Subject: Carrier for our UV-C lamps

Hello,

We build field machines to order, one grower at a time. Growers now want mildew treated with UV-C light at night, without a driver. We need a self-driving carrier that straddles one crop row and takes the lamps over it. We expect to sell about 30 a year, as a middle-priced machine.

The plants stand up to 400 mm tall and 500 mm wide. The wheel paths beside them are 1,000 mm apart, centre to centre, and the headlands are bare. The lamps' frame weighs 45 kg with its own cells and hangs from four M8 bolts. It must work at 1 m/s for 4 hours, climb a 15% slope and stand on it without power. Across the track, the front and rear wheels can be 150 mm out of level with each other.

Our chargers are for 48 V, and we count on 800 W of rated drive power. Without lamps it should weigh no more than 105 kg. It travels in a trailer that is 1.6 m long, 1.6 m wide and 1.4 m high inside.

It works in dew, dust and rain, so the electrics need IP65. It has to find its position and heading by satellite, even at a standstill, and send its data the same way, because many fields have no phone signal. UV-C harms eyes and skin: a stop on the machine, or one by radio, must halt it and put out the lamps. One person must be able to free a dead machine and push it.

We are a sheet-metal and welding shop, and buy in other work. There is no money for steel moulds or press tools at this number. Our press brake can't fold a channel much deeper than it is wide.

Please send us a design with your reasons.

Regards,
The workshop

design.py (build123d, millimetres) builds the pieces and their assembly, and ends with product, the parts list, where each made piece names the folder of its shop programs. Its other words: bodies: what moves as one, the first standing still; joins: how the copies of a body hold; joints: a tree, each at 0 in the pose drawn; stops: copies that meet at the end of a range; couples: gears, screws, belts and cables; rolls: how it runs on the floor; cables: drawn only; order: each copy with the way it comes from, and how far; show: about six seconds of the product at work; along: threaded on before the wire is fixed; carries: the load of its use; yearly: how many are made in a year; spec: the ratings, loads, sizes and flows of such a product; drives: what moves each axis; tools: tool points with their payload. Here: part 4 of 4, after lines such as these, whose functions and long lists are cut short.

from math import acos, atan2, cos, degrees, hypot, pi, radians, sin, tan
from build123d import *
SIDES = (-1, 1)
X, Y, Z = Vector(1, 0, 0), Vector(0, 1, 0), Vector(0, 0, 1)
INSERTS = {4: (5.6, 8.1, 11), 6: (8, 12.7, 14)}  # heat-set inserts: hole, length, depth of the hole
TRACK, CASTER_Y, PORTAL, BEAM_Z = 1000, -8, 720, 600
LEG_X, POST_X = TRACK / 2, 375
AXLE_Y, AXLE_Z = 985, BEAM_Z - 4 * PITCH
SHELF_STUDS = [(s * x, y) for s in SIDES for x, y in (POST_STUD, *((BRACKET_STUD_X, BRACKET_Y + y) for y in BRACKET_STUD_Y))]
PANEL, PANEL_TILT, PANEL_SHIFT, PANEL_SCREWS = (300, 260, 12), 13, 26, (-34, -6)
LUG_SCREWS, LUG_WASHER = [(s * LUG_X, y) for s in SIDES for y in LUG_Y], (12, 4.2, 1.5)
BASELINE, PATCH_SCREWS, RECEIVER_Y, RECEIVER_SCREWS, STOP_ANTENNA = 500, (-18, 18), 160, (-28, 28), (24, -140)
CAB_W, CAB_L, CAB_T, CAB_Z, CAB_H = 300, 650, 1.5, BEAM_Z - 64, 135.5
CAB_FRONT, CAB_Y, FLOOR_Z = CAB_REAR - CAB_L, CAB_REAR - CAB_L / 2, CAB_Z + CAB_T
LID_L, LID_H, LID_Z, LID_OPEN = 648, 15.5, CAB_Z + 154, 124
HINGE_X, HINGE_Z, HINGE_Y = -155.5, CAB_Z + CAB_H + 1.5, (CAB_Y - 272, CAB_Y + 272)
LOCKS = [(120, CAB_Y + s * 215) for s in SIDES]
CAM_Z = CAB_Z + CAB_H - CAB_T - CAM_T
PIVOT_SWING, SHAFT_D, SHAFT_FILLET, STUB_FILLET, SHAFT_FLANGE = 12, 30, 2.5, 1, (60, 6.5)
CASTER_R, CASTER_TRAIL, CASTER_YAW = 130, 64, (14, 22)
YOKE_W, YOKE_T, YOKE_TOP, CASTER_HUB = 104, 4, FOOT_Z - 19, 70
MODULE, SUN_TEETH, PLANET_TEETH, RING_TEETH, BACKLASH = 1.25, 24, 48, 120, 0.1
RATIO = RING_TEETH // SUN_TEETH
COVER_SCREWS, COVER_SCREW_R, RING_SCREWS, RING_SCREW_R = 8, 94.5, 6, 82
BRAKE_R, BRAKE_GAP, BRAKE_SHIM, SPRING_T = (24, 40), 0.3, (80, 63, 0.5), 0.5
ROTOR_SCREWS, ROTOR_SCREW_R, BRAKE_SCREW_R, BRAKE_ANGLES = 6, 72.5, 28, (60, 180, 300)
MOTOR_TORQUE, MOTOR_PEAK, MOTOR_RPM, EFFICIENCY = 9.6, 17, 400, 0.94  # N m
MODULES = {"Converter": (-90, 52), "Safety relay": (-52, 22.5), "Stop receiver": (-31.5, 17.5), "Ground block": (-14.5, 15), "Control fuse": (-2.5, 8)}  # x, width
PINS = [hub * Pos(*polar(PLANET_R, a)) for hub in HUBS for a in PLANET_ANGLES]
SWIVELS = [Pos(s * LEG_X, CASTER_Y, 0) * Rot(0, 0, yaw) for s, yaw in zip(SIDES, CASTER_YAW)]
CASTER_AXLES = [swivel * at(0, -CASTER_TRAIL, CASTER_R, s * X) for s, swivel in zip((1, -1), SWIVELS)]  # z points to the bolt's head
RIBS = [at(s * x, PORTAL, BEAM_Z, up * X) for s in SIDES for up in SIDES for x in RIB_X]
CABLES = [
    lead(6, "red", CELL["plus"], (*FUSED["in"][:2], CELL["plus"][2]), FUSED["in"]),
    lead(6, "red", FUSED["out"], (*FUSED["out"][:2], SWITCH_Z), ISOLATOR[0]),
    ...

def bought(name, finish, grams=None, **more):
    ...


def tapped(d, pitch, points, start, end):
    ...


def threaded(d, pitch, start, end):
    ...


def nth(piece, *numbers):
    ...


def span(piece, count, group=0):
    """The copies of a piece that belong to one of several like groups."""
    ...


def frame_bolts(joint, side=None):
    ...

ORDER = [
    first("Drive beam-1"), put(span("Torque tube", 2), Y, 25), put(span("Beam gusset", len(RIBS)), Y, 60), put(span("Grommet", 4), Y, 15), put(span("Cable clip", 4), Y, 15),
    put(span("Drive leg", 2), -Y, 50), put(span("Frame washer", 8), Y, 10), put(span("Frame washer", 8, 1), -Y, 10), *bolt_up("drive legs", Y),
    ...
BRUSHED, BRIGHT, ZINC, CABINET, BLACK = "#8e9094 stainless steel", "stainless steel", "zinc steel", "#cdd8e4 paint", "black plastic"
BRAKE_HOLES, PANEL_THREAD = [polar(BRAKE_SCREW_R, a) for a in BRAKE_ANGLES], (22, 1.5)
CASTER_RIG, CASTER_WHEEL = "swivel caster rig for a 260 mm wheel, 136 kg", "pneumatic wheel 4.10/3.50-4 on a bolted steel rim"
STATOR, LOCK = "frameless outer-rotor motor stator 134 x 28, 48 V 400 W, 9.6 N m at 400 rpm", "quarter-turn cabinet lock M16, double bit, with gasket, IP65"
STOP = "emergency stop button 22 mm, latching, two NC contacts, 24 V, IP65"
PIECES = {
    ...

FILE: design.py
    "Axle circlip": bought("circlip DIN 471 20 x 1.2", "blackened steel"),
    "Planet circlip": bought("circlip DIN 471 10 x 1", "blackened steel", flexible=True),
    "Stator circlip": bought("circlip DIN 471 23 x 1.2", "blackened steel"),
    "Bearing circlip": bought("earless retaining ring for the groove DIN 471 25 x 1.2", "blackened steel"),
    "Rotor circlip": bought("earless retaining ring for the groove DIN 472 37 x 1.5", "blackened steel"),
    "Bore circlip": bought("circlip DIN 472 30 x 1.2", "blackened steel"),
    "Shim": bought("shim ring 20 x 26 x 1", "steel"),  # picked from 0.7 to 1.3 for 0.1 of end play, and drawn without it
    "Caster plate": bought(CASTER_RIG, ZINC, 650),
    "Caster yoke": bought(CASTER_RIG, ZINC, 850),
    "Caster rim": bought(CASTER_WHEEL, ZINC, 560),
    "Caster tyre": bought(CASTER_WHEEL, "black rubber", 780, material="rubber NR"),
    "Inner tube": bought(CASTER_WHEEL, "black rubber", 150, material="rubber"),
    "Buffer": bought("block buffer 50 x 20 x 15, 70 Shore A, bonded to a steel foot with two holes", "black rubber", 50, material="rubber NR"),
    "Panel antenna": bought("flat satellite data terminal 300 x 260, 24 V 25 W, IP67", "#d3e2f4 plastic", 1100, threads=tapped(5, 0.8, [(0, y) for y in PANEL_SCREWS], 0, 8)),
    "GNSS antenna": bought("multi-band GNSS patch antenna, 5 V", "grey plastic", 90, threads=tapped(3, 0.5, [(x, 0) for x in PATCH_SCREWS], 0, 6.5)),
    "GNSS receiver": bought("RTK heading receiver with inertial unit, 24 V 2 W", "aluminium", 90, threads=tapped(3, 0.5, [(x, 0) for x in RECEIVER_SCREWS], 0, 6.5)),
    "Lock body": bought(LOCK, "#dfe6ee plastic", 30, threads=threaded(16, 1.5, 0, -17)),
    "Lock spindle": bought(LOCK, "dark grey paint", 22, threads=tapped(6, 1, [(0, 0)], CAM_Z - LID_Z + 0.2, CAM_Z - LID_Z + 12)),
    "Stop switch": bought(STOP, "#e8cf25 plastic", 40, threads=threaded(*PANEL_THREAD, 0, -14)),
    "Stop button": bought(STOP, "#d22c3a plastic", 12),
    "Isolator": bought("battery isolator switch 60 V 100 A with an early-break auxiliary contact, IP67", "red plastic", 90, threads=threaded(*PANEL_THREAD, 0, -14)),
    "Charge socket": bought("charging socket 60 V 15 A with two control poles and cap, IP67", BLACK, 35, threads=threaded(*PANEL_THREAD, 0, -14)),
    "Release switch": bought("key switch 22 mm, four changeover contacts, 24 V 3 A, IP65", BLACK, 70, threads=threaded(*PANEL_THREAD, 0, -14)),
    "Lamp socket": bought("seven-pole socket 24 V 5 A with cap, IP67", BLACK, 30, threads=threaded(*PANEL_THREAD, 0, -14)),
    "Panel nut": bought("panel nut M22 x 1.5", BLACK, 3, threads=tapped(*PANEL_THREAD, [(0, 0)], 0, 5)),
    "Gland": bought("cable gland M16 x 1.5, long thread, IP68", BLACK, 9, threads=threaded(16, 1.5, 0, -13)),
    "Gland nut": bought("gland locknut M16 x 1.5", "nickel", 5, threads=tapped(16, 1.5, [(0, 0)], 0, 4)),
    "Grommet": bought("grommet 14 x 9 for 4 mm sheet", "black rubber", 1, material="rubber EPDM"),
    "Shelf grommet": bought("grommet 14 x 9 for 3.5 mm sheet", "black rubber", 1, material="rubber EPDM"),
    "Axle grommet": bought("strain-relief grommet for 7.5 mm cable", "black rubber", 1, material="rubber EPDM"),
    "Motor plug": bought("keyed inline motor connector, 11 poles, 20 A, IP67, moulded plug 11.5, in an adhesive holder", BLACK, 30),
    **{name: bought(f"bonded seal M{d}, steel washer with an NBR lip", ZINC) for name, d in (("Antenna screw seal", 3), ("Lid bolt seal", 6), ("Wall bolt seal", 8), ("Housing bolt seal", 10))},
    **{name: bought("sealing washer 4.2 x 12, stainless with bonded EPDM", BRIGHT) for name in ("Lug screw seal", "Radome screw seal")},
    "Caster axle": bought("hexagon bolt ISO 4014 M12 x 120", BRIGHT, threads=threaded(12, 1.75, -90, -120)),
    "Strap stud": bought("weld stud ISO 13918 PT M6 x 16", "steel", material="mild steel S235", threads=threaded(6, 1, 1.5, 16)),
    "Plate standoff": bought("weld bush ISO 13918 IT M5 x 10", "steel", material="mild steel S235", threads=tapped(5, 0.8, [(0, 0)], 10, 2.5)),
    "Battery pad": bought("self-adhesive EPDM strip 30 x 2", "black rubber", 15, material="rubber EPDM"),
    "Stop antenna": bought("adhesive 868 MHz antenna", BLACK, 25),
    "Control fuse": bought("fuse terminal with a 5 A fuse for DIN rail", "grey plastic", 25),
    "Cable clip": bought("adhesive cable tie mount with tie", BLACK, 2, material="PA6"),
    "P-clip": bought("rubber-lined P-clip DIN 3016, 8 x 12", ZINC, 5),
    "Battery": bought("LiFePO4 battery 48 V 30 Ah with carrying handle, management board, thermistor, protection and fused charge port", "#24406e plastic", 12500),
    "Release battery": bought("LiFePO4 buffer battery 24 V 0.6 Ah with charger, thermistor, protection and fuse", "#24406e plastic", 220),
    "Motor controller": bought("brushless motor controller 48 V 25 A with soft start, safe torque off, CAN, Hall inputs and a separately fed brake switch", "#1b1c20 paint", 380),
    "Computer": bought("fanless computer with RS-232, 24 V 15 W", "dark grey paint", 420),
    "Contactor": bought("DC contactor 100 A with mirror contact, coil 24 V 2 W", BLACK, 220),
    "Brake chopper": bought("brake chopper 48 V with its resistor and a signal relay, cuts in at 57 V, 1 kJ a stop at up to 20 A", "aluminium", 170),
    "Fuse holder": bought("MIDI fuse 58 V 40 A in its holder", BLACK, 50),
    "DIN rail": bought("top-hat rail 35 x 7.5", ZINC),
    "Converter": bought("DC converter 48 V to 24 V 100 W for DIN rail", "grey plastic", 300),
    "Safety relay": bought("two-channel safety relay 24 V with five safety contacts, for DIN rail", "yellow plastic", 130),
    "Stop receiver": bought("radio stop receiver 24 V for DIN rail", "orange plastic", 90),
    "Ground block": bought("distribution terminal block 80 A for DIN rail", "blue plastic", 60),
    **{name: {"bought": size, "finish": BRIGHT} for name, size in {
        "Frame bolt": "ISO4017 M8x20", "Long bolt": "ISO4017 M8x25", "Stop bolt": "ISO4017 M8x20", "Frame washer": "ISO7089 M8",
        "Frame nut": "ISO7040 M8", "Buffer screw": "ISO4762 M5x12", "Housing bolt": "ISO4017 M10x30", "Housing nut": "ISO7040 M10",
        "Beam nut": "ISO10511 M16", "Shaft nut": "ISO4035 M20x1.5", "Axle nut": "ISO10511 M16x1.5", "Axle washer": "ISO7089 M16", "Shaft washer": "ISO7089 M20",
        "Guard bolt": "ISO4017 M6x16", "Guard nut": "ISO7040 M6", "Clip screw": "ISO4762 M5x12", "Clip nut": "ISO7040 M5", "Lug screw": "ISO7380 M4x12", "Stator dowel": "ISO2338 3x10",
        "Caster nut": "ISO7040 M12", "Shelf stud": "STUD M5x12", "Shelf nut": "ISO7040 M5", "Small locknut": "ISO7040 M6",
        "Lid bolt": "ISO4017 M6x20", "Lid washer": "ISO7089 M6", "Cam screw": "ISO7380 M6x10", "Hinge clip": "DIN6799 4", "Panel screw": "ISO4762 M5x12",
        "Mount screw": "ISO4762 M6x12", "Radome screw": "ISO4762 M4x12", "Antenna screw": "ISO4762 M3x10", "Brake screw": "ISO4762 M4x20", "Board screw": "ISO4762 M3x6",
        "Rotor screw": "ISO4762 M3x10", "Armature screw": "ISO7380 M4x8", "Ring screw": "ISO4762 M4x25", "Cover screw": "ISO4762 M5x16", "Plate screw": "ISO4762 M5x12",
        "Unit screw": "ISO4762 M4x8", "Board standoff": "STANDOFF M3x12"}.items()},
    **{name: bought(f"knurled heat-set insert M{d} x {INSERTS[d][1]} for a hole of {INSERTS[d][0]}", "brass", material="brass C360", threads=tapped(d, pitch, [(0, 0)], 0, -INSERTS[d][1]))
       for name, d, pitch in (("Mount insert", 6, 1), ("Pedestal insert", 4, 0.7), ("Lug insert", 4, 0.7))},
}

BODIES = {
    "frame": [],
    "caster portal": ["Caster beam-1", "Crown plate-1", *span("Torque tube", 2, 1), "Pivot shaft-1", "Support ring-1", "Pivot spacer-1", "Pivot shim-1", "Shaft washer-1", "Hard washer-5", "Beam nut-1", *span("Frame washer", 8, 3),
                      *[c for piece in ("Tube cap", "Striker", "Caster leg", "Foot", "Caster plate", "Shaft nut", "Pivot bearing inner ring") for c in span(piece, 2)],
                      *[c for joint in ("caster legs", "feet", "casters") for copies in frame_bolts(joint) for c in copies]],
    "lid": ["Lid-1", "Lid gasket-1", "Cable clip-10", "Stop switch-1", "Panel nut-1", *span("Hinge knuckle", 2, 1), *span("Lock body", 2), *span("Gland nut", 2),
            *[c for piece in ("Lid bolt", "Lid bolt seal", "Lid washer", "Small locknut") for c in span(piece, 4)]],
    "stop button": ["Stop button-1"],
}
JOINTS = [
    # The ground sets the pivot: 100 under one caster turns it by 6 degrees.
    {"name": "pivot", "type": "hinge", "on": "frame", "moves": "caster portal", "at": [0, CAB_FRONT, BEAM_Z], "axis": list(Y), "range": [-PIVOT_SWING, PIVOT_SWING], "holds_by": "load"},
    {"name": "lid", "type": "hinge", "on": "frame", "moves": "lid", "at": [HINGE_X, HINGE_Y[0], HINGE_Z], "axis": list(-Y), "range": [0, LID_OPEN], "holds_by": "hand"},
    {"name": "stop", "type": "slide", "on": "lid", "moves": "stop button", "at": [0, CAB_Y, LID_Z], "axis": list(-Z), "range": [0, 4], "holds_by": ["Stop button-1", "Stop switch-1"]},  # its twist to release is left out
]
JOINS = [  # every screw in a tapped hole of the hubs or the stop plate takes a sealing threadlocker, which has no join of its own
    *[["Cabinet shell-1", c, "weld"] for c in ("Front wall-1", "Rear wall-1", "Doubler-2", *span("Hinge knuckle", 2))],  # TIG; the rim's corner reliefs are welded shut too, and drawn open
    *[["Rear wall-1", c, "weld"] for c in span("Doubler", 2)],
    *[["Cabinet shell-1", c, "weld"] for c in ("Keel-1", "Keel cap-1", "Bulkhead-1", "Bearing plate-1", "Bearing bracket-1")],
    *[[f"{a}-1", f"{b}-1", "weld"] for a, b in (("Keel", "Keel cap"), ("Keel", "Bulkhead"), ("Front wall", "Bulkhead"), ("Front wall", "Bearing plate"), ("Bearing plate", "Bearing bracket"))],
    *[[base, c, "weld"] for k in (0, 1) for base in ("Drive beam-1", f"Torque tube-{k + 1}") for c in span("Beam gusset", len(RIBS) // 2, k)],
    *[[tube, striker, "weld"] for tube, striker in zip(span("Torque tube", 2, 1), span("Striker", 2))],
    *[[f"Outer cheek-{n}", f"Inner cheek-{n}", "weld"] for n in (1, 2)],
    *[["Drive beam-1", c, "weld"] for c in span("Torque tube", 2)],
    *[[base, c, "weld"] for base in ("Caster beam-1", "Crown plate-1") for c in span("Torque tube", 2, 1)],
    ["Caster beam-1", "Crown plate-1", "weld"],
    *[[base, cap, "weld"] for tube, cap in zip(span("Torque tube", 2, 1), span("Tube cap", 2)) for base in ("Crown plate-1", tube)],
    *[["Lid-1", c, "weld"] for c in span("Hinge knuckle", 2, 1)],
    *[["Cabinet shell-1", c, "weld"] for c in span("Plate standoff", 4) + span("Strap stud", 4)],  # stud welds, so that the floor has no holes here
    *[["Mounting plate-1", c, "press"] for c in span("Board standoff", 4)],  # these and the shelf's studs clinch the sheet; their heads are left off
    *[["Shelf-1", c, "press"] for c in span("Shelf stud", len(SHELF_STUDS))],
    *[["Panel mount-1", c, "press"] for c in span("Mount insert", 2)],
    *[["Pedestal-1", c, "press"] for c in span("Mount insert", 2, 1) + span("Pedestal insert", 4)],
    *[[lug, insert, "press"] for lug, insert in zip(span("Radome lug", len(LUG_SCREWS)), span("Lug insert", len(LUG_SCREWS)))],
    *[["Radome-1", c, "glue"] for c in span("Radome lug", len(LUG_SCREWS))],
    *[["DIN rail-1", f"{name}-1", "snap"] for name in MODULES],
    *[[base, clip, "glue"] for base, clip in zip(nth("Torque tube", 1, 1, 2, 2) + ["Inner cheek-1", "Post-1", "Inner cheek-2", "Post-2", "Cabinet shell-1", "Lid-1"], span("Cable clip", 10))],
    ["Lid-1", "Lid gasket-1", "glue"],
    *[["Radome base-1", c, "glue"] for c in ("Stop antenna-1", "Radome gasket-1")],
    *[[f"{a}-{n}", f"{b}-{n}", "glue"] for n in (1, 2) for a, b in (("Battery strap", "Battery pad"), ("Drive leg", "Motor plug"))],
    ["Front wall-1", "Pivot housing-1", "glue"],  # polyurethane, which only seals this bolted joint
]
COUPLES, DRIVES = [], []

for k, (side, s) in enumerate(zip(("left", "right"), SIDES)):
    n, wheel, rotor, axle = k + 1, f"{side} wheel", f"{side} rotor", [s * LEG_X, AXLE_Y, AXLE_Z]
    counted = lambda counts: [c for piece, count in counts.items() for c in span(piece, count, k)]
    BODIES |= {
        wheel: counted({"Hub shell": 1, "Ring gear": 1, "Ring screw": RING_SCREWS, "Partition": 1, "Partition O-ring": 1, "Grease seal": 1, "Drive tyre": 1,
                        "Hub cover": 2, "Cover O-ring": 2, "Main bearing outer ring": 2, "Lip seal": 2, "Cover screw": 2 * COVER_SCREWS}),
        rotor: counted({"Rotor disc": 1, "Magnet ring": 1, "Rotor screw": ROTOR_SCREWS, "Armature spring": 1, "Armature screw": 3, "Sun gear": 1, "Rotor bearing outer ring": 2, "Rotor spacer": 1, "Rotor circlip": 1}),
        f"{side} armature": counted({"Brake armature": 1}),
        f"{side} yoke": counted({"Caster yoke": 1, "Caster axle": 1, "Caster nut": 1, "Inner spacer": 1, "Outer spacer": 2, "Caster bearing inner ring": 2}),
        f"{side} caster wheel": counted({"Caster rim": 1, "Caster tyre": 1, "Inner tube": 1, "Caster bearing outer ring": 2}),
        f"lock {n}": counted({"Lock spindle": 1, "Lock cam": 1, "Cam screw": 1})}
    JOINTS += [
        {"name": wheel, "type": "hinge", "on": "frame", "moves": wheel, "at": axle, "axis": list(-X)},
        {"name": rotor, "type": "hinge", "on": "frame", "moves": rotor, "at": axle, "axis": list(-X)},
        {"name": f"{side} brake", "type": "slide", "on": rotor, "moves": f"{side} armature", "at": axle, "axis": list(-s * X), "range": [0, BRAKE_GAP]},  # without current the magnet pulls it across
        {"name": f"{side} swivel", "type": "hinge", "on": "caster portal", "moves": f"{side} yoke", "at": [s * LEG_X, CASTER_Y, YOKE_TOP], "axis": list(Z), "holds_by": "load"},
        {"name": f"{side} caster wheel", "type": "hinge", "on": f"{side} yoke", "moves": f"{side} caster wheel", "at": list(CASTER_AXLES[k].position), "axis": list(-SWIVELS[k].x_axis.direction)},
        {"name": f"lock {n}", "type": "hinge", "on": "lid", "moves": f"lock {n}", "at": [*LOCKS[k], LID_Z], "axis": list(-Z), "range": [0, 90], "holds_by": [f"Lock spindle-{n}", f"Lock body-{n}"]}]
    for j in range(3 * k + 1, 3 * k + 4):
        BODIES[f"planet {j}"] = [f"Planet gear-{j}", f"Planet bearing outer ring-{j}", f"Bore circlip-{j}"]
        JOINTS.append({"name": f"planet {j}", "type": "hinge", "on": "frame", "moves": f"planet {j}", "at": list(PINS[j - 1].position), "axis": list(-X)})
        COUPLES.append({"follows": f"planet {j}", "drive": wheel, "ratio": RING_TEETH / PLANET_TEETH, "between": [f"Planet gear-{j}", f"Ring gear-{n}"]})
        JOINS += [[f"Planet gear-{j}", f"Planet bearing outer ring-{j}", "press"], [f"Planet gear-{j}", f"Bore circlip-{j}", "snap"], [f"Planet carrier-{n}", f"Planet pin-{j}", "press"]]
    COUPLES.append({"follows": rotor, "drive": f"planet {3 * k + 1}", "ratio": -PLANET_TEETH / SUN_TEETH, "between": [f"Sun gear-{n}", f"Planet gear-{3 * k + 1}"]})
    # The motor turns the rotor, five times as fast and the other way; the greased gears are coupled from the wheel, where the drive is rated
    DRIVES.append({"joint": wheel, "by": [f"Stator core-{n}", f"Magnet ring-{n}"], "brake": True,
                   "rated": round(MOTOR_TORQUE * RATIO * EFFICIENCY), "peak": round(MOTOR_PEAK * RATIO * EFFICIENCY), "speed": MOTOR_RPM * 6 / RATIO})
    JOINS += [[f"Axle-{n}", f"Stator carrier-{n}", "press"], [f"Stator carrier-{n}", f"Stator core-{n}", "glue"], [f"Rotor disc-{n}", f"Sun gear-{n}", "press"],
              [f"Axle-{n}", f"Planet carrier-{n}", "press"], [f"Stator carrier-{n}", f"Stator dowel-{n}", "press"], [f"Rotor disc-{n}", f"Rotor circlip-{n}", "snap"],
              *[[f"Axle-{n}", f"{name} circlip-{n}", "snap"] for name in ("Axle", "Bearing", "Stator")],
              [f"Axle-{n}", f"Axle grommet-{n}", "glue"], [f"Hub shell-{n}", f"Drive tyre-{n}", "press"], [f"Pivot housing-{n}", f"Pivot bearing outer ring-{n}", "press"],
              [f"Pivot housing-{n}", f"Pivot circlip-{n}", "snap"], [f"Partition-{n}", f"Grease seal-{n}", "press"]]
    for j in (2 * k + 1, 2 * k + 2):
        JOINS += [[f"Rotor disc-{n}", f"Rotor bearing outer ring-{j}", "press"], [f"Hub cover-{j}", f"Main bearing outer ring-{j}", "press"],
                  [f"Hub cover-{j}", f"Lip seal-{j}", "press"], [f"Caster rim-{n}", f"Caster bearing outer ring-{j}", "press"]]

product = {
    "name": "Straddling UV-C field robot",
    "yearly": 30,
    "pieces": PIECES,
    "bodies": BODIES,
    "joins": JOINS,
    "joints": JOINTS,
    "couples": COUPLES,
    "drives": DRIVES,
    "stops": [{"joint": "pivot", "at": s * PIVOT_SWING, "between": [f"Striker-{k + 1}", f"Buffer-{k + 1}"]} for k, s in enumerate(SIDES)] + [{"joint": "lid", "at": LID_OPEN, "between": ["Lid-1", "Post-1"]}]
    + [{"joint": f"{side} brake", "at": BRAKE_GAP, "between": [f"Brake armature-{n}", f"Brake magnet-{n}"]} for n, side in enumerate(("left", "right"), 1)],
    "rolls": {"along": list(Y), "wheels": [[f"{side} {wheel}", f"{tyre}-{k + 1}"] for k, side in enumerate(("left", "right")) for wheel, tyre in (("wheel", "Drive tyre"), ("caster wheel", "Caster tyre"))]},
    "tools": [{"on": "Cabinet shell-1", "at": [0, CAB_Y, CAB_Z], "payload_kg": 45}],  # the middle of the lamps' four bolts
    # The lamps' frame hangs on this one body, so that the pivot stays free: two M8 through the drive beam's lower flange, two in the stop plate.
    "carries": [{"on": ["Drive beam-1", "Stop plate-1"], "newtons": 450}],
    "cables": CABLES,
    "order": ORDER,
    "show": [
        {"move": {"lock 1": 90, "lock 2": 90, "left swivel": -CASTER_YAW[0], "right swivel": -CASTER_YAW[1]}, "seconds": 0.5},
        {"move": {"roll": 900}, "seconds": 2, "steady": True},
        {"move": {"left swivel": 180 - CASTER_YAW[0], "right swivel": 180 - CASTER_YAW[1]}, "seconds": 0.8},
        {"move": {"roll": 0}, "seconds": 2, "steady": True},
        {"move": {"stop": 4, "left brake": BRAKE_GAP, "right brake": BRAKE_GAP}, "seconds": 0.5}],
    "spec": {"grams": 105000, "volts": 48, "watts": 800, "ip": 65, "run_hours": 4},
}
